A carpentry training centre with a small robotics group has asked us for help. Their people hold nailers and drills at wall and ceiling height for hours, and their shoulders suffer. They want a powered exoskeleton for the right arm, worn like a rucksack, that carries a 2.5 kg tool in the hand while the wearer steers it. They need two a year, for dry indoor work with sawdust about. They will do their own repairs with hand tools and a bench drill.

The upper arm should lift to 105° from hanging and the elbow bend to 105°, both at up to 120°/s, and the arm should swing out sideways to 70°. Shoulder-to-elbow length has to suit people from 270 to 320 mm. Aim for 6.5 kg all in, and nothing further than 180 mm from the wearer's back, loose leads included, because they work in tight rooms. One charge should last an hour and a half of steady work. If the power fails or someone hits stop, the arm must stay up with the tool. The wearer must still be able to let it down with no power, and get out of the harness quickly. It has to use the controllers they already program: 86 × 137 × 28 mm, 6 to 16 V, 14 W, with two 34-way ribbon ports.

Try to keep parts and shop time under about €6,000 a unit, controller not counted. We have the usual prototype shop: welding, turning, milling, sheet work, several kinds of printer, a sewing corner and an electronics bench. Our regular suppliers do castings, mouldings, extrusions, gears, springs, circuit boards and coatings.

# The design

## What a 2.5 kg tool asks of the joints

The tool weighs 24.5 N and sits 130 mm beyond the wrist cuff's middle. At the longest settings the hand is 325 + 184 + 130 = 639 mm from the shoulder.

- Shoulder, arm level: 24.5 × 0.639 = 15.7 Nm. The links bring it to an estimated 17.5 Nm, so I rate it at 18.5 Nm.
- Elbow: 24.5 × 0.314 = 7.7 Nm, about 8 Nm with the forearm. I rate it at 9.5 Nm.
- Worst case: the power fails while a loaded arm is being lowered, and the lock catches it. I estimate 1400 N in the rope and use that as the design load.

## Keeping the weight off the arm

| Choice | Taken | Alternative | Why it loses |
|---|---|---|---|
| Motor place | On the back, pulling ropes | One at each joint | The elbow's 0.96 kg at 325 mm adds 3.1 Nm; the shoulder then needs 20.6 Nm, and the actuator gives 18 |
| Drive layout | Side by side | One behind the other | Each is 88 mm deep; two, with pad and plate, pass 180 mm |
| Holding without power | Pawl and toothed wheel | Spring-applied disc brake | It must hold 1400 N × 20 mm = 28 Nm, which means a kilogram or more for each drive |
| | | Worm gear | It holds, but the arm's own weight cannot lower it when the power is off |
| Sideways swing | Free butt hinge | Third drive | An upright axis carries no weight, and a drive adds 0.96 kg |

## Two rope drives from one actuator type

Using the same 9:1 actuator twice saves money and spares. Each turns a drum of 40 mm pitch diameter. A 2 mm steel rope runs through a Bowden sheath to a pulley on the joint.

| | Shoulder | Elbow |
|---|---|---|
| Rated torque | 18.5 Nm | 9.5 Nm |
| Pulley pitch diameter | 70 mm | 48 mm |
| Rope pull at the pulley | 529 N | 396 N |
| Sheath passes on, at a friction of 0.1 | 69% | 51% |
| Rope pull at the drum | 767 N | 776 N |
| Drum torque, of 18 Nm rated | 15.3 Nm | 15.5 Nm |
| Drum speed at 120°/s | 35 rpm | 24 rpm |
| Rope load on the busier bearing | 434 N | 368 N |

The joints run on pairs of 6901 and 6900 bearings, whose static ratings are above 1 kN. The tool hangs 56 mm inboard of their middle and adds 24.5 × 56 / 14 = 98 N. A 1400 N catch puts 1400 × 13 / 14 = 1300 N on one elbow bearing, which with the tool's share passes its static rating, so it must be checked after a hard catch. A larger bearing, or a lower limit for the slipping wheels described below, has to be settled first. The drivers limit the rope to 18 / 0.020 = 900 N. The rope breaks at about 2800 N, twice the catch load.

An extension spring sits in each rope: 5 mm wire, 20 mm mean diameter, about six coils, 130 N/mm. Drum travel less joint travel gives the stretch of spring and rope, and so a rough force, without a load cell. It stretches 7 mm at 900 N and softens a catch. A slack rope inside the coils carries the arm if the spring breaks.

Gravity lowers the arm, so a rope can go slack when the wearer lifts faster than the drive. A roller on a sprung arm in each wheel's hollow draws up to 88 mm of it on round the drum.

## Staying up when the power goes

Each drum carries a 98-tooth wheel. A spring drops the pawl, and a 45 N holding magnet keeps it lifted. The spring's 18 N at 46 mm from the pivot needs 14 N from the magnet at 60 mm. A small servo only cocks the pawl after a start and then parks clear, so the pawl falls without turning any gear.

One tooth is 2.1° at the shoulder and 3.1° at the elbow: up to 23 mm and 17 mm at the hand, plus the fall before the pawls seat.

The pawl's block stands on a bent tab of the drive bracket. A foot of the block is also clamped under an actuator screw, because a catch would twist the tab alone.

A lever on the left shoulder strap lifts both pawls through a wire. The shorted motors then brake the arm on its way down. I estimate 58 N at the lever under rated load.

## An upper arm that fits 270 to 320 mm

A 20 × 8 mm bar slides in a milled channel, and a spring plunger locks it every 10 mm from 265 to 325 mm. At the longest setting the weakest bare section crosses an index hole: 24.5 N × 519 mm over 249 mm³ is 51 MPa. A catch's 1400 × 0.035 = 49 Nm makes it 51 × 49 / 15.7 = 159 MPa, against a yield of about 500 MPa for 7075-T6. The hole may triple the 51 MPa at its edge, but that swing of ±77 MPa is half the fatigue strength of about 160 MPa.

Dowels in blind arc grooves stop the shoulder at −20° and 120° and the elbow at 0° and 120°. The forearm is two 10 mm carbon tubes, clamped in the elbow bracket, with a wrist cuff that slides 26 mm along them.

## Materials and processes for two a year

At two units no mould or die pays back, so the cost aim puts every complex cover into nylon powder printing and the frame into sheet and stock profile.

| Pieces | Material | Process | What it asks of the shape |
|---|---|---|---|
| Back plate, gussets, slide lid | 6061-T6 | Laser | Flat; windows save mass |
| Shelf, drive bracket, shoulder mount and arm | 5052-H32 | Laser and bend | Inner radius 3 mm in 3 mm sheet, 9 mm in 6 mm |
| Spine, cross beam | 6063-T6 profile, 20 × 40 | Sawn | T-nuts, few drilled holes |
| Drums | 6061-T6 | Turned, milled | Grooves open to the tool |
| Joint pulleys | 7075-T6 | Turned, milled | Bearing seats open at either end |
| Lock wheels | 7075-T6, anodised | Turned, hobbed | Standard module 1 teeth |
| Upper-arm bar; slider, blocks, sheath stops | 7075-T6; 6061-T6 | Milled | Rounded inner corners |
| Pawls; their bushes | C45; phosphor bronze | Milled; turned | Flat profile; plain collar |
| Shafts, spacers | 303 stainless | Turned | Round, with spanner flats on the shafts |
| Covers, cuffs, holders, pendant | PA12 | Nylon powder printing | Cover walls about 2 mm, brass inserts for machine screws |
| Harness | Fabric, foam | Cut and sewn | Flat strips |

Actuators, servos, magnets, hinge, plunger, bearings, buckles and carbon tubes are bought.

## Leads on a moving arm

Both sheaths and the sensor leads rise from the shelf and loop behind the hinge. That gives the slack for swing, flexion and arm length. A comb in the upper-arm cover holds the leads off the rope.

A 22.2 V, 5 Ah pack holds 111 Wh. At an estimated 55 W in steady work it lasts two hours. A 12 V converter feeds the controller, and a board stacked on the controller takes its ribbon.

## Assembly and repair

1. Build the frame, then fit the controller, boards and battery tray.
2. Build the drive unit on the bench and put it on the spine with four M5 screws.
3. Add the hinge, upper arm, forearm and cuffs.
4. Thread the ropes, make up their eyes and take up slack at the adjusters.
5. Fit the covers, harness, pendant and battery.

Covers and joints come apart with hand tools, once the magnet caps are warmed; the pressed bearings need a drift. The wrist cuff stays on its tubes, held by glued parts. The ropes' eyes are swaged in place, so a new rope or sheath needs a swaging tool; a hand swager must come with each unit.

## Check against the brief

| Target | Verdict |
|---|---|
| 2.5 kg in the hand | To be tested: 17.5 of 18.5 Nm and 8 of 9.5 Nm, if sheath friction is 0.1; so is whether the wearer can steer it through that friction |
| Lift and elbow bend, 105° | Met: 120° each |
| 120°/s | To be tested under load |
| Swing out to 70° | Met: 80° |
| 270 to 320 mm | Met: 265 to 325 mm |
| 6.5 kg | Missed: frame 1.35, actuators 1.92, other drive parts 1.3, electrics 1.1, harness 0.5, arm 1.29; about 7.5 kg before the drive cover, sleeves and slipping wheels are added. Both actuators work at over 15 of their 18 Nm, so no lighter one will do: can the centre accept a kilogram or so more? |
| 180 mm from the back | To be tested: about 163 mm at the pendant's lead, but the arm's loops shift as it moves |
| 1.5 h a charge | To be tested; estimate 2 h |
| Stays up without power | Missed, after a stop too, since the button cuts the same magnets: a wearer who hangs on the locked arm can overload spring and rope, and chips can keep a pawl out. A full catch is still to be tested |
| Let down without power | To be tested; lever provided |
| Quick to shed | To be tested; belt, chest and rib buckles part, cuffs open on hook-and-loop tape |
| Their controller | Met: 12 V × 2 A = 24 W for its 14 W, a place for its case, and both 34-way ports wired |
| Sawdust | Missed: drums and lock wheels run open. Chips could keep a pawl out and the ropes can catch hair, so a printed cover must enclose drums and wheels, and cloth sleeves the ropes and springs above them. How the cover closes round the pawl blocks' tabs and the servos, and how the sleeves join it, has to be worked out. The power and interface boards lie bare too, and need a cover or a coating |
| Repair with hand tools | Met for screwed parts, and for ropes and sheaths with a kit: their ends need a swaging tool, so a hand swager, and spares with nipples, ferrules and cap nuts already on, must come with each unit; the kit isn't in the parts list yet |
| €6,000 | Not costed; served by no tooling, stock profile, a stock hinge and one actuator type; parts and shop hours must still be priced |

Trade-offs, open wherever a change or check is named:

- There is no slip clutch. A wearer who hangs on the locked arm can overload spring and rope. Each lock wheel must slip on its drum, between what holds the rated load (529 × 0.020 = 10.6 Nm at the shoulder, 396 × 0.020 = 7.9 Nm at the elbow) and what puts 1400 N on the joint's end of the rope (1400 × 0.69 × 0.020 = 19.3 Nm and 1400 × 0.51 × 0.020 = 14.3 Nm); at 28 Nm, sheath friction would let the elbow's rope reach 1400 / 0.51 = 2745 N, almost its breaking load. This also caps the rotor's blow, but lets the arm sink, and a full catch must show how far. Friction faces and a spring that keep within those limits have to be worked out.
- If the battery is cut while a load is being lowered, the rotor's inertia adds a blow. The pawl block's foot may take a set and the drum may slip on its screws, so the lock must be inspected afterwards. Foot and screws must be recalculated for that blow with the slipping wheels.
- The shelf relies on its gussets under the sheaths' push and needs a proof pull at 1400 N on both at once, since a power cut drops both pawls.
- The power board's soft-start transistor carries the drive fuse's 15 A continuously. One chosen for short peaks would overheat if the drives held peak current without end.
- The drive unit's two dowels bear on a 1.6 mm wall of the spine, so its four screws must stay tight to share a catch. Two catches at once could put 2 × 1400 / (2 × 6 × 1.6) = 146 MPa on it; with a single dowel it would be 292 MPa, past yield. The holes' 0.1 mm play allows that if the screws slip, so a thicker seat for the dowels has to be designed.
- The arm may swing inward only when raised, or it meets the body. The hinge doesn't enforce this; an inner stop or padding is still needed.
- There are many sizes of screw, and the interface board's ground is thinly stitched; it needs more vias before it is ordered.

Open points, not yet in the model that follows:

- These hold up its release: slipping wheels, drive cover, rope sleeves, elbow bearings, dowel seats, the pawl blocks' feet and screws, the inward swing's stop or padding, board protection, the interface board's vias, the swaging kit, the cost, the tests named above and the centre's answer on weight.

design.py (build123d, millimetres) builds the pieces and their assembly, and ends with product, the parts list, where each made piece names the folder of its shop programs. Its other words: bodies: what moves as one, the first standing still; joins: how the copies of a body hold; joints: a tree, each at 0 in the pose drawn; stops: copies that meet at the end of a range; couples: gears, screws, belts and cables; springs: their two ends; cables: drawn only; order: each copy with the way it comes from, and how far; show: about six seconds of the product at work; stands: false if it is held, hung or bolted down; mounted: what a wall, door or bench holds; carries: the load of its use; yearly: how many are made in a year; spec: the ratings, loads, sizes and flows of such a product; drives: what moves each axis; tools: tool points with their payload. Part 1 of 5:

FILE: design.py
"""Powered exoskeleton for the right arm: two rope drives on the back lift shoulder and elbow through series springs and Bowden sheaths."""

from functools import cache
from math import acos, asin, atan2, cos, degrees, dist, hypot, radians, sin, tan

from build123d import *


# ---------------------------------------------------------------- standards
PITCH = {2.5: 0.45, 3: 0.5, 4: 0.7, 5: 0.8, 6: 1, 8: 1.25, 10: 1.5}
CLEAR = {2.5: 2.9, 3: 3.4, 4: 4.5, 5: 5.5, 6: 6.6}
SINK = 2.24  # head of an ISO 10642 screw, in diameters
LEAD_IN, PRESS = 0.4, 0.02  # chamfer on bores, spigots and shaft ends; what a press fit is tight by
SHEET, SHEET_R = 3, 3  # brackets, and their inner bend radius
CLINCH_HOLE, CLINCH_D, CLINCH_H = 5.4, 7.9, 2  # self-clinching nut M4
WALL, INSERT_DEPTH = 2, {2.5: 3.5, 3: 5, 4: 4}  # printed pieces, and their brass inserts
ROPE_D, SHEATH_D, GROOVE_W = 2, 5, 2.4  # 7x19 galvanised rope, grade 1960, in a lined sheath
ROPE_SLOT = 2.5  # lets the rope in with its nipple
NIPPLE_D, NIPPLE_L, NIPPLE_SUNK = 5, 6, 3.5  # barrel nipple, and how far it lies under the rope's line
RAMP_RUN = 20  # of the ramp from a nipple, past its blend
# 20-series profile, 20 x 40, slot 6
PROFILE_W = 40
PROFILE_D = 20
PROFILE_R = 1.5
SLOT_AT = 10
PROFILE_BORE = 4.2
PROFILE_THREAD = 20
SLOT_HALF = [(3.1, 0), (3.1, 1.8), (6, 1.8), (6, 3.1), (3, 6.1)]  # across, deep
PROFILE_CORE = [(2.6, 8.4), (2.6, 6.3), (6, 2.9)]

# ---------------------------------------------------------------- the pose
LIFT = 40  # height of the back plate's lower edge
SWIVEL_POSE, SHOULDER_POSE, ELBOW_POSE = 20, -9, 41
SWIVEL_RANGE, SHOULDER_RANGE, ELBOW_RANGE = (-60, 30), (-20, 120), (0, 120)
UPPER_ARM, LENGTH_RANGE, CUFF_RANGE = 275, (-10, 50), (-6, 20)

# ---------------------------------------------------------------- back frame: x to the wearer's right, y up, z rearward
PLATE_W, PLATE_H, PLATE_CORNER = 240, 430, 12
# windows: left, right, lower and upper edge
PLATE_WINDOWS = [(-15, 15, 36, 204), (-15, 15, 226, 399), (24, 112, 8, 66), (55, 111, 74, 102), (55, 111, 117, 192), (24, 112, 223, 263), (24, 73, 295, 403), (89, 112, 295, 403),
                 (-112, -24, 8, 66), (-112, -55, 74, 190), (-46, -24, 200, 300), (-112, -24, 361, 422), (-112, -24, 311, 343),
                 (-47, -24, 84, 151), (24, 47, 118, 151), (-47, -24, 169, 192), (24, 47, 169, 206)]
SPINE_H, BEAM_L = 451, 240
BEAM_Y = SPINE_H + SHEET + PROFILE_W / 2
SPINE_SCREWS = [(x, y) for y in (25, 215, 410) for x in (SLOT_AT, -SLOT_AT)]
SPINE_ENDS = [(x, -PROFILE_D / 2) for x in (SLOT_AT, -SLOT_AT)]
FOOT_W, FOOT_D, FOOT_T = 120, 27, 4
FOOT_WINDOW = (38, 34, 17)  # x, wide, deep
CLAMP_L, CLAMP_T = 40, 4  # the plate under the beam's screws
SHELF_D = 106
SHELF_FRONT = 220
SHELF_REAR = 144
SHELF_GAP = 3
SHELF_LEG, SHELF_LIP = 30, 10
LEG_WINDOWS, LEG_WINDOW_Z = [(0, 66), (89, 32), (-89, 32)], (12, 26)  # x, wide; from, to
SHELF_SCREWS = [(x, -PROFILE_D / 2) for x in (90, -90)]
SHELF_WINDOWS = [(-55, -46, 54, 42), (52, -11, 54, 10), (-52, -11, 54, 10)]  # x, y, wide, deep
GROMMETS, GROMMET_HOLE = [(66, -60), (45, -36), (65, -86), (0, -61)], 12
GUSSET_L = 92
GUSSET_H = 66
GUSSET_NOSE = 6
GUSSET_TAB = (47, 63)
GUSSET_SCREWS = [(PROFILE_D / 2, y) for y in (-10, -33, -56)]
GUSSET_WINDOW = [(28, -10), (68, -10), (28, -43)]
LANE_X, LANE_Z = 36, 81  # where the ropes rise
ANCHOR_L = 92
ANCHOR_W = 14
ANCHOR_H = 10
ANCHOR_SCREW = 10
ADJUSTER_D, ADJUSTER_PITCH = 9, 0.75  # the thread for its cap nut
ADJUSTER_COLLAR, ADJUSTER_RELIEF = (10, 3), (8, 1.2)
ADJUSTER_HEAD = 9
ADJUSTER_L = 22
ADJUSTER_SEAT = 7
ADJUSTER_SOCKET = 6.1
ADJUSTER_BORE = 2.6
SHEATH_FERRULE, FERRULE_FLANGE, FERRULE_FLOOR = (6, 10), (7.8, 1), 0.5
CAP_NUT_D, CAP_NUT_L, CAP_NUT_END, CAP_NUT_THREAD, CAP_NUT_BORE = 11, 8.5, 1.5, 5.5, 5.5

# ---------------------------------------------------------------- drives
SIDES = (1, -1)  # shoulder drive on the right, elbow drive on the left
DRIVE_X, DRIVE_Y, BRACKET_Z = 56, 52, 61
MOTOR_D = 98
MOTOR_L = 39.5
MOTOR_BACK_D = 66
MOTOR_BACK_L = 12.2
MOTOR_NOSE_D = 44
MOTOR_NOSE_L = 9
MOTOR_SEAMS = (5, 8, 16, 22, 32, 35)
MOTOR_RIVETS, MOTOR_RIVET_Z = (-35, -55, 145, 125), -27  # small screws in the rim
MOTOR_PCD = 86
OUTPUT_D = 36
OUTPUT_PCD = 28
OUTPUT_Z = 10
OUTPUT_PILOT = 20
MOTOR_PORT, MOTOR_PORT_Y, MOTOR_PORT_Z = 14, 26, -46.5
BRACKET_W = 210
BRACKET_LOW = 3
BRACKET_TOP = 97
TOWER_W = 122
TOWER_TOP = 164
TOWER_LIP = 21
TAB_FROM = 64
TAB_L = 23
TOE_FROM = 80
TOE_Y = 8
TOE_L = 14
RELIEF = 3
TOWER_WINDOW, BRACKET_HOLE_D, BRACKET_HOLE_R, BRACKET_HOLES = (0, 116, 60, 28), 18, 35, (-120, -60, 0, 60, 180)
BLOCK_W, BLOCK_H, BLOCK_WEB = 30, 10, 3
BLOCK_Y, BLOCK_PIN, BLOCK_PIN_DEPTH = (12, 92), 6, 9
DRUM_D = 43
DRUM_PITCH = 40
DRUM_L = 14
DRUM_GROOVES = (4, 10)
DRUM_HUB = 38
DRUM_SPIGOT = 16
DRUM_BORE, DRUM_WEB = 12, 3
DRUM_ANCHOR = -90  # the nipple's angle
CROSSING, CROSSING_W, SAW_D = 60, 5, 25  # degrees and width of the gap in the land between the grooves, and the cutter that leaves its ends
WHEEL_TEETH = 98
WHEEL_MODULE = 1
WHEEL_W = 12
WHEEL_WEB = 2
WHEEL_RIM = 90
WHEEL_BACKLASH = 0.1
# the slack take-up lies in the wheel's hollow, and is placed from the drive's axis
TAKE_UP_R, TAKE_UP_SWEEP, TAKE_UP_SPARE, TAKE_UP_PLAY = 32, 115, 5, 0.15
TAKE_UP_SLEEVE, TAKE_UP_FINGER, TAKE_UP_LUG, TAKE_UP_BOSS = (38.6, 43.4), (12, 2.5), (6, 27), 8
COIL_WIRE, COIL_R, COIL_PITCH, COIL_TURNS, COIL_WIND, COIL_PAST = 1.4, 23, 1.75, 4, 270, 6  # its torsion spring: begun turns, degrees wound up, legs past their posts
POST_D, POST_R, POST_ANGLE = 6, 39, 195
ROLLER_D, ROLLER_PITCH, ROLLER_W, GUIDE_Y = 15, 12, 6, 47
AXLE, AXLE_HEAD, AXLE_THREAD = (4, 4), (7, 2), 4.5  # M3 shoulder screw
GUARD_GAP, GUARD_WALL, GUARD_END = 0.8, 2.5, 255
KEEPER_T, KEEPER_W, KEEPER_ROOT, KEEPER_SCREWS = 3.5, 9, (28, 56), [(37.5, 85), (-37.5, 85), (0, 70)]
# pawl and servo are placed from the drive's axis
PAWL_AT = (18, 61)
PAWL_HUB = 20
PAWL_BORE = 8
PAWL_LIFT = 9
PAWL_DEPTH = 1.5
PAWL_LEAN = 20
PAWL_NOSE, PAWL_NOSE_SHIFT = 0.5, 0.4
PAWL_LOBE = 15
PAWL_WINDOW, PAWL_HOLE, PAWL_HOLE_AT = (5, 9.6), 9, (-12, 1)
PAWL_TAIL_L, PAWL_TAIL_T, PAWL_ROOT_R = 60, 4, 2.1
# armatures, holding magnets, pawl springs and release rod stand in one row behind the servos
BRAKE_Z, HOLD_X, PAWL_SPRING_X = 74, 14, 28
ARMATURE_X, ARMATURE_T, ARMATURE_SCREWS, ARMATURE_SLOT = (3.4, 33.5), 2, (19, 29), (7, 5.6)
HOLD_D, HOLD_L, HOLD_THREAD, HOLD_WASHER = 18, 11, 5, (10, 1.5)
PAWL_SPRING = dict(wire=0.8, outer=8, active_coils=9, free_length=27)
HOLDER_W, HOLDER_T, HOLDER_PIN, HOLDER_FLANGE, HOLDER_SCREW, HOLDER_COLUMN = 65, 5, (5, 26), (50, 4, 18), (17, 12), 9
RELEASE_D, RELEASE_L, RELEASE_FOOT, RELEASE_Y, RELEASE_STROKE = 4, 39, (14, 2), 99.5, 15
RELEASE_WIRE, RELEASE_WIRE_DEPTH, SHEATH_SOCKET = 1.5, 12, (5.3, 7)
RELEASE_SPRING = dict(wire=0.6, outer=5.8, active_coils=18, free_length=38)
PAWL_PLAY = 0.2
PAWL_BLOCK = 20
PAWL_BLOCK_SCREWS = (6.5, 12)
PAWL_FOOT_W, PAWL_FOOT_T, PAWL_FOOT_STEP, PAWL_FOOT_R, PAWL_FOOT_BLEND = 12, 10, -13, 2, 6.5
PAWL_FOOT_HOLE, PAWL_FOOT_GRIP = 4.8, 4  # the coarse clearance for M4 takes up the play of the tab's bend
PAWL_THREADS = (13, 9)
BUSH_COLLAR = 12
BUSH_BORE = 5.2
# standard-size servo
SERVO_AT = (-8, 72)
SERVO_W = 20
SERVO_L = 40
SERVO_AXIS = 10
SERVO_HOLES = (10, 49.5)
SERVO_SEAMS = (-20, 6)
HORN_R = 8
HORN_ANGLE, HORN_SWING = -50, 45  # parked, and from there to the cocked pawl
HORN_Z = 16.5
HORN_T = 4
HORN_PIN_D, HORN_PIN_L = 3, 14
SPRING_WIRE = 5
SPRING_MEAN = 20
SPRING_COILS = 6.5  # from the foot of one eye to the other's
SPRING_PITCH = 5.5
SPRING_CURL, SPRING_KNEE = 7.5, 9  # the last quarter turn runs inward, and so gives a small eye
SPRING_EYE = 245
SPRING_Y = (341, 303)  # middles of the shoulder's and the elbow's spring
EYE_R, EYE_L, EYE_SCREW, FERRULE_D, FERRULE_L, FERRULE_GAP = 3.7, 26, (6, 2.5), 5, 20, 3
BRIDLE_R = 4.5  # of the bridle's slack turn inside the coils

# ---------------------------------------------------------------- electrics
CONTROLLER_AT = (71, 349)
CONTROLLER = (86, 136.6, 28)
CONTROLLER_FEET = 4
CONTROLLER_SEAM = 21
CONTROLLER_SCREWS = (33, 62)
PORT_Y, PORT_Z, IDC = (31, -27), 16, (6, 47, 12)  # 34-way IDC ports, 2.54 pitch
PCB, PCB_SPACER = 1.6, 5
INTERFACE, HEADER_X, RIBBON_W = (82, 136), 33, 43
POWER_AT, POWER, POWER_SCREWS = (68, 162), (76, 116), (33, 53)
# where the leads meet the boards
POWER_PORTS = {"battery": (-19, 49), "drives": (0, 49), "logic": (14, 51), "switch": (24, 51), "pendant": (31, 34),
               "signals": (28, 6), "shoulder servo": (29, -27), "elbow servo": (17, -27), "magnets": (25, -36)}
INTERFACE_PORTS = {"shoulder encoder": (-26, 46), "arm": (-5, 46), "CAN": (17, -58)}
ENCODER_PORTS = {"in": (-15.5, -5.5), "out": (-15.5, 5.5)}
HEADER = (9, 51, 9)
PLUG_SEAT = 6
RIBBON_AT = 9.5
RIBBON_T = 1
RIBBON_X = 123.5
POWER_PLUG, SIGNAL_PLUG, PLUG_DEPTH = (10.2, 13, 5.2), (7, 10, 4), 4  # XT30 and GH1.25
FUSE = (14, 12, 30)
FUSE_BOOT = 8
DRIVE_FUSE_AT = (104, 157, 28)
MAIN_FUSE_AT = (-78, 374, 39)
LOOSE_WAGO_AT = (104, 152, 45)
COUPLING, COUPLING_SEAM, COUPLING_BOOT, COUPLING_LATCH = (15, 19, 38), 7, 14, (7, -11)
COUPLING_AT = (100, 268, 38)
COUPLING_TILT = 24
LUG_AT, LUG_T, LUG_L = (115, 124), 0.8, 16  # the frame's bond
BATTERY_PLUG, BATTERY_PLUG_AT = (10.2, 20, 5.2), (-84.5, 322, 39)  # a mated XT30 pair
ENCODER_LEAD, ARM_LEAD, SENSOR_LEAD, CLIP_T, CLIP_AT = 3.5, 6, 2, 1.6, (-66, 5)
LOOM_D = 10
WRAP_PITCH = 10  # spiral wrap on the arm's lead
TIE_AT, TIE_WAY, TIE_R, TIE_D = (134, 537, 93), (0.9, -0.1, -0.4), 16, 2.5  # the loose band round the sheaths and the arm's leads
ENCODER, ENCODER_SCREW, ENCODER_Z = (-19, 8, 12.5), 9, 36.8  # from, to, half width
CARRIER_Y = 171
CARRIER_H = 91
CARRIER_X = 24
CARRIER_D = 31
CARRIER_SCREWS = (15, 76)
# 221-series lever connectors: lower edge, ways
WAGO_ROWS = ((174, 3), (196, 5), (229, 5))
WAGO_PITCH = 5.8
WAGO_D = 18.6
WAGO_T = 8.4
BATTERY_AT = (-84.5, 250)
BATTERY = (66, 78, 44)  # six 21700 cells in two layers
TRAY_FLOOR, TRAY_LEDGE = 5, 5
TRAY_H = 24
TRAY_SCREWS, SWITCH_AT = [(x, y) for x in (26, -8) for y in (47, -47)], (58, 14)
# the pendant on the left shoulder strap: x down the strap from the case's lower wall, y away from the breastbone, z outward
PENDANT, PENDANT_FLOOR, PENDANT_LID, PENDANT_CORNER, PENDANT_TONGUE, PENDANT_ALONG = (62, 36, 23), 3, 2.5, 3, 22, 8
PENDANT_SCREWS, PENDANT_BOSS, PENDANT_PILOT = [(-57.5, 1), (-4.5, -6)], 7, (2.2, 9)
STITCH_HOLES = [(x, y) for x in (3, 8, 13, 18) for y in (0, 6)]
STOP_AT, STOP_BARREL, MUSHROOM = (-20, -3), (16, 20), 26  # a barrel: its thread, and its length behind the lid's face
START_AT, START_BARREL, START_BEZEL, RING_NUT = (-40, -8.5), (12, 17), 15, (1, 3)
GAUGE_AT, GAUGE = (-46, 7.5), (12, 15, 10)
PENDANT_LEAD, PENDANT_LEAD_AT, GRIP_HOLE = 4.5, (-9.5, 12), 8
LEVER_ARM, LEVER_L, LEVER_W, LEVER_T, LEVER_Y, LEVER_SWING, LEVER_PLAY = 22, 70, 11, 9.4, -11, 40, 0.3
LEVER_PIN, LEVER_NIPPLE = (4, 16), (6, 9)

# ---------------------------------------------------------------- swivel
HINGE_AT, HINGE_ANGLE = (-6, -170, 486), 40
HINGE_H = 50
LEAF_W = 25
LEAF_T = 6
KNUCKLE_D = 11
HINGE_PIN = 6
LEAF_SCREW = (16.5, 15)
BAR_T, BAR_R, BAR_GAP = 6, 9, 4  # mount and shoulder arm: thickness, inner bend radius, their ends from the hinge pin
MOUNT_FROM = 52
MOUNT_LOW = -30
MOUNT_TOP = 25
MOUNT_SCREWS = [(x, y) for x in (65, 105) for y in (-22, -2)]
MOUNT_WINDOW = (85, -12, 24, 18)  # between the screws: x, y, wide, high
# the swivel's stop, from the hinge pin: x along the leaves, y toward the wearer
STOP_PIN, STOP_PIN_R, STOP_PIN_ANGLE, STOP_PIN_DEPTH = 6, 24, 85, 10
STOP_R, STOP_T, STOP_GAP = 32, 6, 0.5
NUT_BAR_X, NUT_BAR_T, NUT_BAR_LOW, STOP_NOSE_H = (9.5, 23.5), 13, -22, 15

# ---------------------------------------------------------------- arm: x forward, y up the link, z outward
ARM_L = 124
ARM_OUT = 15
ARM_DROP = 7
ARM_END_R = 27
ARM_TAPER = -42
BEARINGS = {12: (24, 15.8), 10: (22, 13.8)}  # 6901 and 6900: outside, inner ring
BEARING_W = 6
BEARING_PRESS = 0.01
BEARING_Z = (2.5, 16.5)
HUB_TOP = 26.5
CAP_SEAT = 28
CAP_GRIP, CAP_PLAY = 3.5, 0.04
SHAFT_HEAD, SHAFT_FLATS = 8, 5  # over the shaft's diameter
SHAFT_HEAD_T = 2.5
SHAFT_BORE = {12: 6, 10: 4}
SHAFT_TOP = 29
SHAFT_THREAD = {12: 10, 10: 8}
FINE_PITCH = 1
CAP_D = 31
CAP_ROOM = 29.6
CAP_TOP = 31
MAGNET_D = 6
MAGNET_T = 2.5
MAGNET_Z = 33
COLLAR_Z, COLLAR_PLAY, COLLAR_GAP = 27, 0.4, 0.3  # the covers' collars: lower edge, play round the cap and over it
STOP_GROOVE = 4.5  # depth of the blind grooves that stop shoulder and elbow
# pulleys: rope circle, rim, spigot, seat on the link, disc from and to, rope's plane, bolt circle radius, bolt angles, dowel, its radius and angle, nipple's angle
SHOULDER_PULLEY = dict(bore=12, pitch=70, rim=73, spigot=30, seat=9, disc=(14, 20), rope=17, bolt_r=20, bolts=(0, 90, 180, 270), pin=5, pin_r=19.5, pin_angle=-50, nipple=-180)
ELBOW_PULLEY = dict(bore=10, pitch=48, rim=50.5, spigot=27, seat=15, disc=(15, 22), rope=18.5, bolt_r=18.5, bolts=(30, 150, 270), pin=4, pin_r=18.5, pin_angle=-150, nipple=-270)
PULLEY_BOSS, PULLEY_HOLES = 50, (7, 29, 8)  # holes: diameter, circle's radius, places
ROPE_RISE, ROPE_FREE = (10, 22), (41, 42)  # shoulder, elbow: the rope's slant, and its free length to the sheath stop
STOP_L = 24
STOP_W = 10
STOP_BASE = 8
STOP_POST = 10
STOP_H = 22
STOP_ROPE = 17
STOP_HOLES = (5, 19)
STOP_THREAD = 9
LINK_Z = (1, 9)
LINK_W = 20
LINK_L = 190
LINK_HEAD = 25.5
LINK_BLEND = 12
POCKET_W = 11
POCKET_Y = (-52, -184)
POCKET_FLOOR = 3
INDEX_Y = -130
INDEX_Z = 5.5
INDEX_PITCH = 10
INDEX_D = 4.4
COUNTERBORE, COUNTERBORE_D = 7.5, 4.3
SLIDER_TOP = -82
SLIDER_W = 32
SLIDER_WEB = 7
SLIDE_PLAY = 0.05
CHANNEL_END = -200.5
LUG_W = 42.6
END_R = 23.5
SLIDE_PIN_Y = -100
SLIDER_WINDOWS = [(-108, -157), (-172, -187), (-233, -258)]
SLIDER_WINDOW_W = 15
TOP_LUG = -94
LOW_LUG = -238
BOSS_L, BOSS_TOP, PLUNGER_D = 18, 12, 10  # M10 x 1 index plunger
LID_T, LID_END, LID_SCREWS = 2, -190, [(x, y) for x in (13, -13) for y in (-90, -146, -184)]
COVER_SCREWS, COVER_SCREW_Z = (-88, -246), -3.5
# shoulder cover
HOOD_R = 40
HOOD_RIM = 10
HOOD_FACE = 46
HOOD_EDGE = 9
HOOD_RIB = 26
HOOD_BLEND = 4
HOOD_WALL = 2.5
HOOD_RAMP = -31
HOOD_LIP = (-61, 34, 28)
HOOD_END = -72
HOOD_NOTCH = (-37, -20, 27)
HOOD_POSTS = [(-46, 14), (-64, -11)]
# upper-arm cover
COVER_W = 47
COVER_TOP = -79
COVER_RIM = -8
COVER_FACE = 25
COVER_EDGE = 7
COVER_SKIRT = -251
COVER_RAMP = (-224, -256)
COVER_RAMP_Z = 39.5
BOSS_R = 28
BOSS_RIM = 16
BOSS_FACE = 42
BOSS_EDGE = 8
COVER_NOTCH = (44, 0.8, 19)  # the bracket passes here in full flexion
COMB_Y, COMB_T, COMB_Z, COMB_GAP, COMB_SEATS = -226, 3, 19.5, (-9, 13), (16.5, -12, -15)  # holds the leads off the rope
BRACKET_END = -39
BRACKET_FACE = 15
ROD_X = 17.5
ROD_Z = 8
ROD_D = 10
ROD_BORE = 8
ROD_Y = (-14, -184)
BRIDGE_T, BRIDGE_W, BRIDGE_PLUG = 2, 6, 40
PINCH_SCREW = (9.5, -32)
SLIT_W, SLIT_TO = 1, -15
PLUNGER_X = (11, 41)
PLUNGER_FLANGE = (19, 3)
PLUNGER_PIN = 4
PLUNGER_STROKE = 6
PLUNGER_LEVER = (8, 27, 5)
IMU, IMU_AT, IMU_PAD, IMU_PLUG, IMU_PORT = (11.5, 32, 13), (-17, 8.5), (4, 28, 12), (5, 13, 7), (-1, 13)
# cuffs: middle along the link, outer face, rear and front edge, limb's middle and radius, strap's middle, and the angles between which its end lies on it
ARM_CUFF = dict(y=-183, face=-9, rear=-50, front=40, limb=(24, -58, 46), strap=-186, lap=(220, 320))
WRIST_CUFF = dict(y=-164, face=-3, rear=-45, front=37, limb=(4, -44, 31), strap=-166, lap=(220, 330))
CUFF_L = 60
CUFF_T = 5
CUFF_CURL = 9
CUFF_DROP = 18
CUFF_SLOT = 48
CUFF_SCREWS = (-165, -194)
WRIST_W = 48
WRIST_FACE = 18
WRIST_EDGE = 5
WRIST_LID = (45, 13, 2)
SET_SCREW_Y = -161
STRAP_BAR, STRAP_SLOT = 7, 3
STRAP_W, WEBBING_T, PAD_T = 38, 1.5, 6
TAPE_T, SEWN_LAP, LAP_GAP = 2, 40, 0.25  # hook-and-loop tape, closed; a sewn end's length, and the room under it

# ---------------------------------------------------------------- harness: flat webbing
BACK_PAD = (136, 180, 20)
BACK_PAD_Y = 282
PAD_FLANGE = 24
PAD_SCREWS = [(x, y) for x in (81, -81) for y in (-10, 70)]
BELT_SCREWS = [(x, y) for x in (45, -45) for y in (75, 160)]
BELT_SHELL = 1.5
BELT_PAD = 8
BELT_PAD_HOLE = 18
BELT_BACK = 72
BELT_R = 85
BELT_SIDE = 51
BELT_FRONT_R = 110
BELT_FRONT = 45
BELT_NOSE = 38
BELT_EDGES = [(48, 186), (62, 175), (68, 171), (76, 166)]  # lower and upper edge behind, at the hip, before it and in front
BELT_WEB_Y = 122
BELT_WEB_W = 45
BELT_WEB_RUN = 55
BELT_WEB_R = 50
BELT_WEB_END, BELT_WEB_SPARE = 26, 8
BUCKLE_SPAN, RIB_BUCKLE_SPAN, BITE = 52, 34, 0.3  # between a buckle's bars, and what its lips press into the webbing
LOOP_ROWS, NARROW_W, LEG_STRAP = (106, 153), 25, (101, 90, 130)  # the leg strap: forward of the plate, its top, its length
TACKS, HEMS, THREAD_D = range(14, 140, 29), (4, 7), 0.8  # bar tacks along a loop row, and seams from the belt's edges
YOKE_AT = (52, 458)
YOKE_LEAN = 5
YOKE_W = 50
YOKE_T = 1.5
YOKE_SCREWS = [(14, 11), (14, -11)]
# straps, a row for each stretch: length, bend radius, turn in the flat, skew of the fold at its end
YOKE = [(40, 0, 0, 5), (134, 85, 0, 5), (10, 0, 0, 5), (186, 125, 0, 5), (45, 0, 0, 0), (40, 0, 22, -20), (12, 0, 0, -35), (57, 58, 0, -35), (50, 0, 0, 0)]
RIB_RUN = [(25, 0, 0, 0), (34, 25, 0, 0), (9, 0, 0, 0)]  # its buckle lies behind the arm's cuff
TAPE_RUN = [(63, 0, 0, -33), (25, 57, 0, -33), (54, 0, 0, 0), (24, 0, 43, -35), (42, 43, 0, -35), (10, 0, 0, 0)]  # the top tape, from the shoulder strap's last stretch to that buckle
CHEST_RUN = [(25, 0, 0, 0), (4, -45, 0, 0), (11, 0, 0, 0), (24, -40, 0, 0), (60, 0, 0, 0), (18, 40, 0, 0), (130, 0, 0, 0)]
RIB_LAP, TAPE_SPARE, CHEST_SPARE, RING_TAB = 25, 50, 100, 22  # ends that are turned back
FITTING_T, BUCKLE_T, NARROW_BUCKLE_T = 3, 12, 9
YOKE_PAD_FROM, YOKE_PAD_W = 28, 48
RIB_STRAP_AT, RIB_SCREW = (94, 202), 12
TAIL_AT = 34
TAIL = [(48, 0, 0, 0), (21, -40, 0, 0), (12, 0, 0, 0), (19, 40, 0, 0), (26, 0, 0, 0), (14, -30, 0, 0), (26, 0, 0, 0)]


# ================================================================ features
def polar(radius, angle, centre=(0, 0)):
    return (centre[0] + radius * cos(radians(angle)), centre[1] + radius * sin(radians(angle)))


def ring(radius, count, first=0, centre=(0, 0)):
    return [polar(radius, first + 360 * k / count, centre) for k in range(count)]


def corners(half, centre=(0, 0)):
    return [(centre[0] + x * half[0], centre[1] + y * half[1]) for x in (1, -1) for y in (1, -1)]


def block(x0, x1, y0, y1, z0, z1, mode=Mode.ADD):
    with Locations(((x0 + x1) / 2, (y0 + y1) / 2, (z0 + z1) / 2)):
        Box(abs(x1 - x0), abs(y1 - y0), abs(z1 - z0), mode=mode)


def posts(d, z0, z1, points=((0, 0),), mode=Mode.ADD):
    with Locations(*[(x, y, (z0 + z1) / 2) for x, y in points]):
        Cylinder(d / 2, abs(z1 - z0), mode=mode)


def holes(d, z0, z1, points=((0, 0),)):
    posts(d, z0, z1, points, Mode.SUBTRACT)


def tapped(d, face, depth, points=((0, 0),)):
    """Blind threads, down from a face (up, if the depth is negative), drilled three pitches deeper."""
    holes(d, face, face - depth, points)
    holes(d - PITCH[d], face, face - depth - 3 * PITCH[d] * depth / abs(depth), points)


def sunk(d, face, way, points=((0, 0),)):
    """90 degree countersinks of diameter d in a face that looks up (1) or down (-1)."""
    with Locations(*[Pos(x, y, face) * Rot(90 + 90 * way, 0, 0) for x, y in points]):
        Cone(d / 2, 0.1, d / 2 - 0.1, align=(Align.CENTER, Align.CENTER, Align.MIN), mode=Mode.SUBTRACT)


def turned(profile, mode=Mode.ADD):
    revolve(Face(Wire.make_polygon([(r, 0, z) for r, z in profile])), Axis.Z, mode=mode)


def sector(radius, z0, z1, start, end):
    with Locations(Pos(0, 0, z0) * Rot(0, 0, start)):
        add(Solid.make_cylinder(radius, z1 - z0, angle=end - start))


def strut(a, b, width):
    """A round-ended strip between two points."""
    with BuildSketch() as strip:
        with Locations(((a[0] + b[0]) / 2, (a[1] + b[1]) / 2)):
            SlotCenterToCenter(dist(a, b), width, rotation=degrees(atan2(b[1] - a[1], b[0] - a[0])))
    return strip.sketch


def coil_room(spring, length):
    with BuildPart() as coil:
        posts(spring["outer"], 0, length)
        holes(spring["outer"] - 2 * spring["wire"], 0, length)
    return coil.part


def wire_along(edges, d):
    for edge in edges:
        add(Solid.sweep(Face(Wire.make_circle(d / 2, Plane(edge @ 0, z_dir=edge % 0))), edge, is_frenet=True), clean=False)


def rope_groove(pitch, rim, z):
    floor, r = (pitch - ROPE_D) / 2, GROOVE_W / 2
    mouth = [(floor + r, 0, z + r), (rim, 0, z + r), (rim, 0, z - r), (floor + r, 0, z - r)]
    section = Wire([*Wire.make_polygon(mouth, close=False).edges(), Edge.make_three_point_arc(mouth[-1], (floor, 0, z), mouth[0])])
    revolve(Face(section), Axis.Z, mode=Mode.SUBTRACT)


def rope_slot(pitch, rim, angle, z0, z1):
    with Locations(Rot(0, 0, angle)):
        block(pitch / 2 - NIPPLE_SUNK, rim / 2 + 1, -ROPE_SLOT / 2, ROPE_SLOT / 2, z0, z1, Mode.SUBTRACT)


def ramp_course(pitch, angle, offset):
    """The rounded floor on which a rope rises from its nipple into the groove, to either side; a line so far outside it."""
    floor = (pitch - ROPE_D) / 2 - 0.1
    blend = floor / 2
    half = degrees(acos(1 - NIPPLE_SUNK / blend))
    ends = [(*polar(RAMP_RUN, angle + way * (half + 90), polar(floor + offset, angle + way * half)), 0) for way in (-1, 1)]
    return [ends[0], *[(*polar(blend, angle + way * half), blend + offset) for way in (-1, 1)], ends[1]]


def rope_ramp(pitch, angle, z):
    """Once the rope lies between the ramp's cheeks, its nipple cannot slide out"""
    extrude(Pos(0, 0, z) * band(ramp_course(pitch, angle, 4), 8), ROPE_SLOT / 2, both=True, mode=Mode.SUBTRACT)


def seam(size, radius, z, centre=(0, 0)):
    """The line at which the halves of a case meet."""
    with BuildSketch() as line:
        with Locations(centre):
            Rectangle(size[0] + 2, size[1] + 2)
            RectangleRounded(size[0] - 1, size[1] - 1, radius, mode=Mode.SUBTRACT)
    extrude(Pos(0, 0, z) * line.sketch, 0.5, mode=Mode.SUBTRACT)


def stop_slot(radius, start, sweep, pin):
    """An arc slot, 0.3 wider than its pin, that stops the pin at both ends."""
    ease = degrees(0.12 / radius)
    with BuildSketch() as slot:
        SlotArc(Edge.make_circle(radius, start_angle=start + ease, end_angle=start + sweep - ease), pin + 0.3)
    return slot.sketch


def course(circles):
    """A strip drawn taut round circles (x, y, radius; positive to the left): start, end and heading of each straight."""
    runs = []
    for a, b in zip(circles, circles[1:]):
        heading = degrees(atan2(b[1] - a[1], b[0] - a[0]) - asin((b[2] - a[2]) / dist(a[:2], b[:2])))
        runs.append((polar(a[2], heading - 90, a), polar(b[2], heading - 90, b), heading))
    return runs


def band(circles, thick):
    """The section of a strip whose middle follows that course."""
    runs, edges, ends = course(circles), [], []
    for side in (thick / 2, -thick / 2):
        lines = [(polar(side, heading - 90, a), polar(side, heading - 90, b)) for a, b, heading in runs]
        edges += [Edge.make_line(*line) for line in lines]
        edges += [Edge.make_tangent_arc(a[1], polar(1, run[2]), b[0]) for a, b, run in zip(lines, lines[1:], runs)]
        ends.append((lines[0][0], lines[-1][1]))
    return Face(Wire(edges + [Edge.make_line(*end) for end in zip(*ends)]))


def stations(rows, steps=6, flat=False):
    """For each stretch of a strap, its planes from start to end (x along it, z toward the body), with the skew of the fold there."""
    at, skew, stretches = Location(), 0, []
    for length, radius, turn, end_skew, *_ in rows:
        way, count = Vector(sin(radians(end_skew)), cos(radians(end_skew))), steps if radius or turn else 1
        planes = []
        for s in (length * k / count for k in range(count + 1)):
            if turn:
                move = Pos(0, length / radians(turn)) * Rot(0, 0, turn * s / length) * Pos(0, -length / radians(turn))
            elif radius and not flat:
                move = Pos(way * s * way.X) * Pos(0, 0, radius) * Location((0, 0, 0), way, -degrees(s * way.Y / radius)) * Pos(0, 0, -radius)
            else:
                move = Pos(s, 0)
            planes.append((at * move, skew + (end_skew - skew) * s / length))
        at, skew = planes[-1]
        stretches.append(planes)
    return stretches


def strap_edges(rows, edges, steps=6, flat=False):
    """For each stretch, plane and the two edge points of each fold line. edges: low and high at the start and after each row."""
    return [[(at, *[Vector(y * tan(radians(skew)), y) for y in (a + (b - a) * k / (len(planes) - 1) for a, b in zip(before, after))]) for k, (at, skew) in enumerate(planes)]
            for planes, before, after in zip(stations(rows, steps, flat), edges, edges[1:])]


def strap(rows, edges, thick):
    up = Vector(0, 0, thick / 2)
    for lines in strap_edges(rows, edges):
        add(Solid.make_loft([at * Wire.make_polygon([low - up, high - up, high + up, low + up]) for at, low, high in lines], ruled=len(lines) == 2), clean=False)


def even(width, rows):
    return [(-width / 2, width / 2)] * (len(rows) + 1)


def hood_section(x, half, top, edge, low):
    """Across a cover: upright walls and a flat face, with rounded edges between."""
    with BuildSketch(Plane.YZ.offset(x)) as section:
        with Locations((0, (top + low) / 2)):
            Rectangle(2 * half, top - low)
        fillet(section.vertices().group_by(Axis.Y)[-1], edge)
    return section.sketch.face()


# ================================================================ back frame
POWER_HOLES = corners(POWER_SCREWS, POWER_AT)
PLATE_M3 = [*POWER_HOLES, *[(BATTERY_AT[0] + x, BATTERY_AT[1] + y) for x, y in TRAY_SCREWS], LUG_AT]
PLATE_NUTS = [*BELT_SCREWS, *[(x, BACK_PAD_Y + y) for x, y in PAD_SCREWS], *[(side * (RIB_STRAP_AT[0] + RIB_SCREW), RIB_STRAP_AT[1]) for side in SIDES]]
PLATE_SUNK = corners(CONTROLLER_SCREWS, CONTROLLER_AT)


def plate_outline():
    with BuildSketch() as outline:
        RectangleRounded(PLATE_W, PLATE_H, PLATE_CORNER, align=(Align.CENTER, Align.MIN))
        for left, right, low, high in PLATE_WINDOWS:
            with Locations(((left + right) / 2, (low + high) / 2)):
                RectangleRounded(right - left, high - low, 8, mode=Mode.SUBTRACT)
        with Locations(*SPINE_SCREWS):
            Circle(CLEAR[5] / 2, mode=Mode.SUBTRACT)
    return outline.sketch


def make_back_plate():
    with BuildPart() as plate:
        extrude(plate_outline(), SHEET)
        holes(3, 0, SHEET, PLATE_M3)
        holes(CLINCH_HOLE, 0, SHEET, PLATE_NUTS)
        holes(CLEAR[3], 0, SHEET, PLATE_SUNK)
        sunk(3 * SINK, 0, -1, PLATE_SUNK)
    return plate.part


def profile_outline():
    """The profile's rim, counter-clockwise; its four corners carry a radius."""
    slot = [(-across, deep) for across, deep in SLOT_HALF] + SLOT_HALF[::-1]
    w, d = PROFILE_W / 2, PROFILE_D / 2
    half = [(-w, -d, PROFILE_R), *[(at + across, deep - d) for at in (-SLOT_AT, SLOT_AT) for across, deep in slot], (w, -d, PROFILE_R), *[(w - deep, across) for across, deep in slot]]
    return half + [(-x, -y, *r) for x, y, *r in half]


def profile_core():
    half = PROFILE_CORE + [(x, -y) for x, y in PROFILE_CORE[::-1]]
    return (half + [(-x, -y) for x, y in half])[::-1]


def profile_section():
    with BuildSketch() as section:
        Polygon(*[p[:2] for p in profile_outline()], align=None)
        fillet(section.vertices().filter_by(lambda v: abs(v.X) + abs(v.Y) == (PROFILE_W + PROFILE_D) / 2), PROFILE_R)
        Polygon(*profile_core(), align=None, mode=Mode.SUBTRACT)
        with Locations((SLOT_AT, 0), (-SLOT_AT, 0)):
            Circle(PROFILE_BORE / 2, mode=Mode.SUBTRACT)
    return section.sketch


def make_spine():
    with BuildPart() as spine:
        extrude(profile_section(), SPINE_H)
        for end, way in ((0, 1), (SPINE_H, -1)):
            holes(5, end, end + way * PROFILE_THREAD, [(SLOT_AT, 0), (-SLOT_AT, 0)])
        with Locations(Plane.XZ):
            holes(BLOCK_PIN + 0.1, 0, PROFILE_D / 2, BLOCK_PINS_AT)
    return spine.part


def make_cross_beam():
    with BuildPart() as beam:
        extrude(profile_section(), BEAM_L / 2, both=True)
        with Locations(Plane.YZ):
            holes(CLEAR[5], -PROFILE_W / 2, PROFILE_W / 2, [(0, SLOT_AT), (0, -SLOT_AT)])
    return beam.part


def foot_outline():
    with BuildSketch() as outline:
        RectangleRounded(FOOT_W, FOOT_D, 3, align=(Align.CENTER, Align.MAX))
        with Locations(*[(side * FOOT_WINDOW[0], -FOOT_D / 2) for side in SIDES]):
            RectangleRounded(*FOOT_WINDOW[1:], 4, mode=Mode.SUBTRACT)
    return outline.sketch


def make_foot_plate():
    with BuildPart() as foot:
        extrude(foot_outline(), FOOT_T)
        holes(CLEAR[5], 0, FOOT_T, SPINE_ENDS)
        sunk(5 * SINK, 0, -1, SPINE_ENDS)
    return foot.part


def clamp_outline():
    with BuildSketch() as outline:
        RectangleRounded(CLAMP_L, PROFILE_D, 3, align=(Align.CENTER, Align.MAX))
        with Locations(*SPINE_ENDS):
            Circle(CLEAR[5] / 2, mode=Mode.SUBTRACT)
    return outline.sketch


def make_beam_clamp():
    """Bridges the beam's top slot, so that the two long screws bear on its solid corners"""
    with BuildPart() as clamp:
        extrude(clamp_outline(), CLAMP_T)
    return clamp.part


def flange(plane, start, length, way=1):
    """A square bend and its flange, drawn on a plane whose y is the sheet's normal; the sheet runs along x up to start."""
    r = SHEET_R + SHEET / 2
    far = length if way > 0 else -length
    return plane * band([(start - 1, SHEET / 2, 0), (start, SHEET / 2 + way * r, way * r), (start + r, far, 0)], SHEET)


SHELF_BEND, SHELF_TAIL = SHELF_GAP - SHEET_R, SHELF_D - SHEET_R - SHEET
SHELF_STRAP_HOLES = [(side * (YOKE_AT[0] + s * sin(radians(YOKE_LEAN)) + y * cos(radians(YOKE_LEAN))), YOKE_AT[1] - SPINE_H + s * cos(radians(YOKE_LEAN)) - y * sin(radians(YOKE_LEAN))) for side in SIDES for s, y in YOKE_SCREWS]


def shelf_outline():
    with BuildSketch() as outline:
        half = [(SHELF_REAR / 2, -SHELF_TAIL), (SHELF_REAR / 2, SHEET - SHELF_TAIL), (SHELF_FRONT / 2, -PROFILE_D), (SHELF_FRONT / 2, SHELF_BEND)]
        Polygon(*half, *[(-x, y) for x, y in half[::-1]], align=None)
        for d, points in ((CLEAR[6], [(side * LANE_X, -LANE_Z) for side in SIDES]), (CLEAR[4], [(side * ANCHOR_SCREW, -LANE_Z) for side in SIDES]), (GROMMET_HOLE, GROMMETS)):
            with Locations(*points):
                Circle(d / 2, mode=Mode.SUBTRACT)
        for x, y, wide, deep in SHELF_WINDOWS:
            with Locations((x, y)):
                RectangleRounded(wide, deep, 4, mode=Mode.SUBTRACT)
        with Locations(*[(side * (PROFILE_W + SHEET) / 2, -sum(GUSSET_TAB) / 2) for side in SIDES]):
            Rectangle(SHEET + 0.3, GUSSET_TAB[1] - GUSSET_TAB[0] + 0.4, mode=Mode.SUBTRACT)
    return outline.sketch


def leg_windows():
    with BuildSketch() as windows:
        for x, wide in LEG_WINDOWS:
            with Locations((x, sum(LEG_WINDOW_Z) / 2)):
                RectangleRounded(wide, LEG_WINDOW_Z[1] - LEG_WINDOW_Z[0], 4)
    return windows.sketch


def make_shelf():
    with BuildPart() as shelf:
        extrude(shelf_outline(), SHEET)
        extrude(flange(Plane.YZ, SHELF_BEND, SHELF_LEG), SHELF_FRONT / 2, both=True)
        extrude(flange(Plane.YZ.rotated((0, 0, 180)), SHELF_TAIL, SHELF_LIP, -1), SHELF_REAR / 2, both=True)
        extrude(Plane.XZ * leg_windows(), SHELF_GAP + SHEET, dir=(0, 1, 0), mode=Mode.SUBTRACT)
        holes(CLEAR[5], 0, SHEET, SPINE_ENDS + SHELF_SCREWS)
        with Locations(Plane.XZ):
            holes(CLINCH_HOLE, -SHELF_GAP, -SHELF_GAP - SHEET, SHELF_STRAP_HOLES)
    return shelf.part

def gusset_outline():
    tab = SHEET - 0.4
    with BuildSketch() as outline:
        Polygon((1, 0), (1, -GUSSET_H), (PROFILE_D, -GUSSET_H), (GUSSET_L, -GUSSET_NOSE), (GUSSET_L, 0), (GUSSET_TAB[1], 0), (GUSSET_TAB[1], tab), (GUSSET_TAB[0], tab), (GUSSET_TAB[0], 0), align=None)
        with BuildSketch(mode=Mode.SUBTRACT) as window:
            Polygon(*GUSSET_WINDOW[::-1], align=None)
            fillet(window.vertices(), 5)
        with Locations(*GUSSET_SCREWS):
            Circle(CLEAR[5] / 2, mode=Mode.SUBTRACT)
    return outline.sketch


def make_gusset():
    with BuildPart() as gusset:
        extrude(gusset_outline(), SHEET)
    return gusset.part


def make_anchor_bar():
    with BuildPart() as bar:
        with BuildSketch():
            RectangleRounded(ANCHOR_L, ANCHOR_W, 4)
        extrude(amount=ANCHOR_H)
        holes(6, 0, ANCHOR_H, [(side * LANE_X, 0) for side in SIDES])
        holes(4, 0, ANCHOR_H, [(side * ANCHOR_SCREW, 0) for side in SIDES])
    return bar.part


ADJUSTER_FLOOR, RELIEF_Z = ADJUSTER_HEAD - ADJUSTER_SEAT, ADJUSTER_COLLAR[1] + ADJUSTER_RELIEF[1]
ADJUSTER_PROFILE = [(2.4, -ADJUSTER_L), (3, 0.6 - ADJUSTER_L), (3, 0), (ADJUSTER_COLLAR[0] / 2, 0), (ADJUSTER_COLLAR[0] / 2, ADJUSTER_COLLAR[1]), (ADJUSTER_RELIEF[0] / 2, ADJUSTER_COLLAR[1]),
                    (ADJUSTER_RELIEF[0] / 2, RELIEF_Z), (ADJUSTER_D / 2, RELIEF_Z), (ADJUSTER_D / 2, ADJUSTER_HEAD - LEAD_IN), (ADJUSTER_D / 2 - LEAD_IN, ADJUSTER_HEAD)]
CAP_NUT_ROOM = CAP_NUT_L - CAP_NUT_END
CAP_NUT_Z = ADJUSTER_FLOOR + SHEATH_FERRULE[1] - CAP_NUT_ROOM


def make_adjuster():
    """A hollow M6 screw with a knurled collar. Its socket seats the ferrule on the sheath's end."""
    with BuildPart() as adjuster:
        turned([(0, -ADJUSTER_L), *ADJUSTER_PROFILE, (0, ADJUSTER_HEAD)])
        holes(ADJUSTER_BORE, -ADJUSTER_L, ADJUSTER_HEAD)
        holes(ADJUSTER_SOCKET, ADJUSTER_FLOOR, ADJUSTER_HEAD)
        sunk(ADJUSTER_SOCKET + 2 * LEAD_IN, ADJUSTER_HEAD, 1)
    return adjuster.part


def make_cap_nut():
    """Knurled; it holds the ferrule down in its socket, however the sheath is dragged, and its flared mouth spares the sheath's jacket"""
    with BuildPart() as nut:
        posts(CAP_NUT_D, 0, CAP_NUT_L)
        holes(ADJUSTER_D, 0, CAP_NUT_THREAD)
        holes(ADJUSTER_D - ADJUSTER_PITCH, 0, CAP_NUT_ROOM)
        holes(CAP_NUT_BORE, 0, CAP_NUT_L)
        sunk(CAP_NUT_BORE + 4 * LEAD_IN, CAP_NUT_L, 1)
    return nut.part


# ================================================================ drives
def driven(point, side):
    """A point of the right drive, given from its axis, on either side of the pack."""
    return (side * (DRIVE_X + point[0]), DRIVE_Y + point[1])


MOTOR_SCREWS = [driven(p, side) for side in SIDES for p in ring(MOTOR_PCD / 2, 6, 30)]
PAWL_FOOT_SCREWS = MOTOR_SCREWS[1::6]  # each actuator's uppermost
BLOCK_SCREWS = [(x, y) for y in BLOCK_Y for x in (SLOT_AT, -SLOT_AT)]
SERVO_MIDDLE = (SERVO_AT[0], SERVO_AT[1] + SERVO_L / 2 - SERVO_AXIS)
SERVO_SCREWS = [driven(p, side) for side in SIDES for p in corners((SERVO_HOLES[0] / 2, SERVO_HOLES[1] / 2), SERVO_MIDDLE)]
TAIL_Y = DRIVE_Y + PAWL_AT[1] + PAWL_TAIL_T
HOLDER_Y = TAIL_Y + ARMATURE_T + HOLD_L + HOLD_WASHER[1]
HOLDER_SCREWS = [(side * HOLDER_SCREW[0], HOLDER_Y + HOLDER_SCREW[1]) for side in SIDES]
TAB_SCREWS = [(side * (DRIVE_X + PAWL_AT[0] + x * PAWL_BLOCK_SCREWS[0]), SHEET + PAWL_BLOCK_SCREWS[1]) for side in SIDES for x in (1, -1)]
TAB_TOP = BRACKET_TOP + SHEET_R + SHEET


def bracket_web():
    servo_x, servo_y = driven(SERVO_MIDDLE, 1)
    notch_x, notch_y = servo_x - SERVO_W / 2 - 0.3, SERVO_L / 2 + 0.3
    half = [(TOE_FROM - RELIEF, BRACKET_LOW), (TOE_FROM - RELIEF, TOE_Y + RELIEF), (TOE_FROM, TOE_Y + RELIEF), (TOE_FROM, TOE_Y), (BRACKET_W / 2, TOE_Y), (BRACKET_W / 2, BRACKET_TOP),
            (TAB_FROM, BRACKET_TOP), (TAB_FROM, BRACKET_TOP - RELIEF), (TOWER_W / 2, BRACKET_TOP - RELIEF), (TOWER_W / 2, servo_y - notch_y), (notch_x, servo_y - notch_y),
            (notch_x, servo_y + notch_y), (TOWER_W / 2, servo_y + notch_y), (TOWER_W / 2, TOWER_TOP)]
    with BuildSketch() as web:
        Polygon(*half, *[(-x, y) for x, y in half[::-1]], align=None)
        with Locations(*[driven((0, 0), side) for side in SIDES]):
            Circle(MOTOR_NOSE_D / 2 + 0.15, mode=Mode.SUBTRACT)
        with Locations(*[driven(polar(BRACKET_HOLE_R, angle), side) for side in SIDES for angle in BRACKET_HOLES]):
            Circle(BRACKET_HOLE_D / 2, mode=Mode.SUBTRACT)
        with Locations(TOWER_WINDOW[:2]):
            RectangleRounded(*TOWER_WINDOW[2:], 8, mode=Mode.SUBTRACT)
    return web.sketch


def make_drive_bracket():
    """Carries both actuators and both servos; its tabs carry the pawl blocks."""
    downward = Plane((0, 0, 0), x_dir=(0, -1, 0), z_dir=(-1, 0, 0))
    with BuildPart() as bracket:
        extrude(bracket_web(), SHEET)
        extrude(flange(Plane.YZ, TOWER_TOP, TOWER_LIP, -1), TOWER_W / 2, both=True)
        for side in SIDES:
            extrude(flange(Plane.YZ.offset(side * TAB_FROM), BRACKET_TOP, TAB_L), BRACKET_W / 2 - TAB_FROM, dir=(side, 0, 0))
            extrude(flange(downward.offset(-side * TOE_FROM), -TOE_Y, TOE_L, -1), BRACKET_W / 2 - TOE_FROM, dir=(side, 0, 0))
        holes(CLEAR[4], 0, SHEET, MOTOR_SCREWS)
        holes(CLEAR[5], 0, SHEET, BLOCK_SCREWS)
        holes(3, 0, SHEET, SERVO_SCREWS + KEEPER_SCREWS)
        holes(4, 0, SHEET, HOLDER_SCREWS)
        with Locations(Plane.XZ):
            holes(CLEAR[4], -TAB_TOP, SHEET - TAB_TOP, TAB_SCREWS)
    return bracket.part


BLOCK_L = BRACKET_Z - PROFILE_D
BLOCK_PINS_AT = [(0, y) for y in BLOCK_Y]


def block_outline():
    with BuildSketch() as outline:
        with Locations(*[(0, y) for y in BLOCK_Y]):
            SlotOverall(BLOCK_W, BLOCK_H)
        with Locations((0, sum(BLOCK_Y) / 2)):
            Rectangle(BLOCK_WEB, BLOCK_Y[1] - BLOCK_Y[0])
        fillet(outline.vertices().filter_by_position(Axis.X, -BLOCK_WEB, BLOCK_WEB), 6.5)
    return outline.sketch


def make_drive_block():
    """Stands between the actuators; its two dowels in the spine take the ropes' pull along the slots"""
    with BuildPart() as spacer:
        extrude(block_outline(), BLOCK_L)
        holes(CLEAR[5], 0, BLOCK_L, BLOCK_SCREWS)
        holes(BLOCK_PIN - PRESS, 0, BLOCK_PIN_DEPTH + 1.5, BLOCK_PINS_AT)
    return spacer.part


WHEEL_SEAT = DRUM_L + WHEEL_W - WHEEL_WEB
DRUM_TOP, DRUM_RECESS = WHEEL_SEAT + WHEEL_WEB - 0.3, WHEEL_SEAT - DRUM_WEB
DRUM_PROFILE = [(DRUM_D / 2 - LEAD_IN, 0), (DRUM_D / 2, LEAD_IN), (DRUM_D / 2, DRUM_L - LEAD_IN), (DRUM_D / 2 - LEAD_IN, DRUM_L), (DRUM_HUB / 2, DRUM_L), (DRUM_HUB / 2, WHEEL_SEAT),
                (DRUM_SPIGOT / 2 - 0.02, WHEEL_SEAT), (DRUM_SPIGOT / 2 - 0.02, DRUM_TOP - LEAD_IN), (DRUM_SPIGOT / 2 - 0.02 - LEAD_IN, DRUM_TOP)]
DRUM_INSIDE = [(OUTPUT_PILOT / 2 + LEAD_IN, 0), (OUTPUT_PILOT / 2, LEAD_IN), (OUTPUT_PILOT / 2, DRUM_RECESS), (DRUM_BORE / 2, DRUM_RECESS), (DRUM_BORE / 2, DRUM_TOP)]
DRUM_BOLTS, DRUM_NIPPLE = ring(OUTPUT_PCD / 2, 6), polar(DRUM_PITCH / 2 - NIPPLE_SUNK, DRUM_ANCHOR)


DRUM_POCKET = DRUM_GROOVES[0] + NIPPLE_L / 2
CROSSING_R, CROSSING_Z = (DRUM_PITCH - ROPE_D + SAW_D) / 2, (sum(DRUM_GROOVES) - CROSSING_W) / 2
CROSSING_ENDS = (DRUM_ANCHOR - CROSSING / 2, DRUM_ANCHOR + CROSSING / 2)


def make_drum():
    """The first groove holds the nipple and a dead turn; the rope then crosses to the second, where it works."""
    with BuildPart() as drum:
        turned(DRUM_PROFILE + DRUM_INSIDE[::-1])
        for z in DRUM_GROOVES:
            rope_groove(DRUM_PITCH, DRUM_D, z)
        with BuildSketch(Plane.XY.offset(CROSSING_Z)):
            SlotArc(Edge.make_circle(CROSSING_R, Plane.XY, *CROSSING_ENDS), SAW_D)
        extrude(amount=CROSSING_W, mode=Mode.SUBTRACT)
        holes(CLEAR[4], 0, DRUM_TOP, DRUM_BOLTS)
        holes(NIPPLE_D, 0, DRUM_POCKET, [DRUM_NIPPLE])
        rope_slot(DRUM_PITCH, DRUM_D, DRUM_ANCHOR, 0, DRUM_POCKET)
        rope_ramp(DRUM_PITCH, DRUM_ANCHOR, DRUM_GROOVES[0])
    return drum.part


WHEEL_R = WHEEL_MODULE * (WHEEL_TEETH / 2 + 1)
WHEEL_INSIDE = [(WHEEL_RIM / 2, 0), (WHEEL_RIM / 2, WHEEL_W - WHEEL_WEB), (DRUM_SPIGOT / 2 + LEAD_IN, WHEEL_W - WHEEL_WEB), (DRUM_SPIGOT / 2, WHEEL_W - WHEEL_WEB + LEAD_IN), (DRUM_SPIGOT / 2, WHEEL_W)]


def wheel_teeth():
    """Involute teeth, 20 degrees, with a tooth on x."""
    pitch = WHEEL_MODULE * WHEEL_TEETH / 2
    base, root = pitch * cos(radians(20)), pitch - 1.25 * WHEEL_MODULE
    involute = lambda r: degrees(tan(acos(base / r)) - acos(base / r))
    half = lambda r: 90 / WHEEL_TEETH - degrees(WHEEL_BACKLASH / 2 / pitch) + involute(pitch) - involute(r)
    edges, step = [], 360 / WHEEL_TEETH
    for at in (k * step for k in range(WHEEL_TEETH)):
        rising, falling = ([polar(r, at + way * half(r)) for r in (root, pitch, WHEEL_R)] for way in (-1, 1))
        edges += [Edge.make_three_point_arc(*rising), Edge.make_three_point_arc(rising[2], polar(WHEEL_R, at), falling[2]), Edge.make_three_point_arc(*falling[::-1]),
                  Edge.make_three_point_arc(falling[0], polar(root, at + step / 2), polar(root, at + step - half(root)))]
    return Face(Wire(edges))


def make_lock_wheel():
    with BuildPart() as wheel:
        extrude(wheel_teeth(), WHEEL_W, dir=(0, 0, 1))
        turned([(0, 0), *WHEEL_INSIDE, (0, WHEEL_W)], Mode.SUBTRACT)
        holes(CLEAR[4], 0, WHEEL_W, DRUM_BOLTS)
    return wheel.part


PIVOT_X, PAWL_Z = DRIVE_X + PAWL_AT[0], BRACKET_Z + OUTPUT_Z + DRUM_L + WHEEL_W / 2
COCKED_PIN = polar(HORN_R, HORN_ANGLE + HORN_SWING, SERVO_AT)
PIN_REACH = dist(COCKED_PIN, PAWL_AT)
PIN_ANGLE = degrees(atan2(COCKED_PIN[1] - PAWL_AT[1], COCKED_PIN[0] - PAWL_AT[0]))
WINDOW_AT = polar((PAWL_WINDOW[1] - HORN_PIN_D) / 2, PIN_ANGLE + 90, polar(PIN_REACH, PIN_ANGLE))
TAIL_SCREWS = [(x - PIVOT_X, WHEEL_W / 2) for x in ARMATURE_SCREWS]


def pawl_outline():
    """The lifted pawl, about its pivot: hub, a lobe for the servo's pin, a tail for the armature, and a nose.
    A tooth's thrust passes 5.5 to 7.4 mm under the pivot, 18 mm away: it draws the nose in to the root against a friction of 0.3."""
    gap, axis = 90 - 360 / WHEEL_TEETH - PAWL_LIFT, polar(hypot(*PAWL_AT), degrees(atan2(PAWL_AT[1], PAWL_AT[0])) + 180 - PAWL_LIFT)
    nose = lambda across, out: polar(across - PAWL_NOSE_SHIFT, gap + 90, polar(WHEEL_R - PAWL_DEPTH + out, gap, axis))
    flank = lambda way, out: nose(way * (PAWL_NOSE / 2 + out * tan(radians(PAWL_LEAN))), out)
    heel = flank(-1, 4.2)
    runs = course([(*heel, 0), (0, 0, PAWL_HUB / 2), (*WINDOW_AT, PAWL_LOBE / 2), (*flank(1, 4.5), 0)])
    with BuildSketch() as outline:
        with BuildLine():
            Polyline(runs[2][0], runs[2][1], flank(1, 0), flank(-1, 0), heel, runs[0][1])
            TangentArc(runs[0][1], runs[1][0], tangent=polar(1, runs[0][2]))
            Line(runs[1][0], runs[1][1])
            TangentArc(runs[1][1], runs[2][0], tangent=polar(1, runs[1][2]))
        make_face()
        Rectangle(PAWL_TAIL_L, PAWL_TAIL_T, align=(Align.MAX, Align.MIN))
        for amount in (PAWL_ROOT_R, -PAWL_ROOT_R):
            offset(amount=amount)
    return outline.sketch


def pawl_window():
    """The servo's pin lifts its upper edge, and then parks at its lower end: the pawl falls home without meeting it."""
    with BuildSketch() as window:
        with Locations(WINDOW_AT):
            RectangleRounded(*PAWL_WINDOW, HORN_PIN_D / 2, rotation=PIN_ANGLE)
    return window.sketch
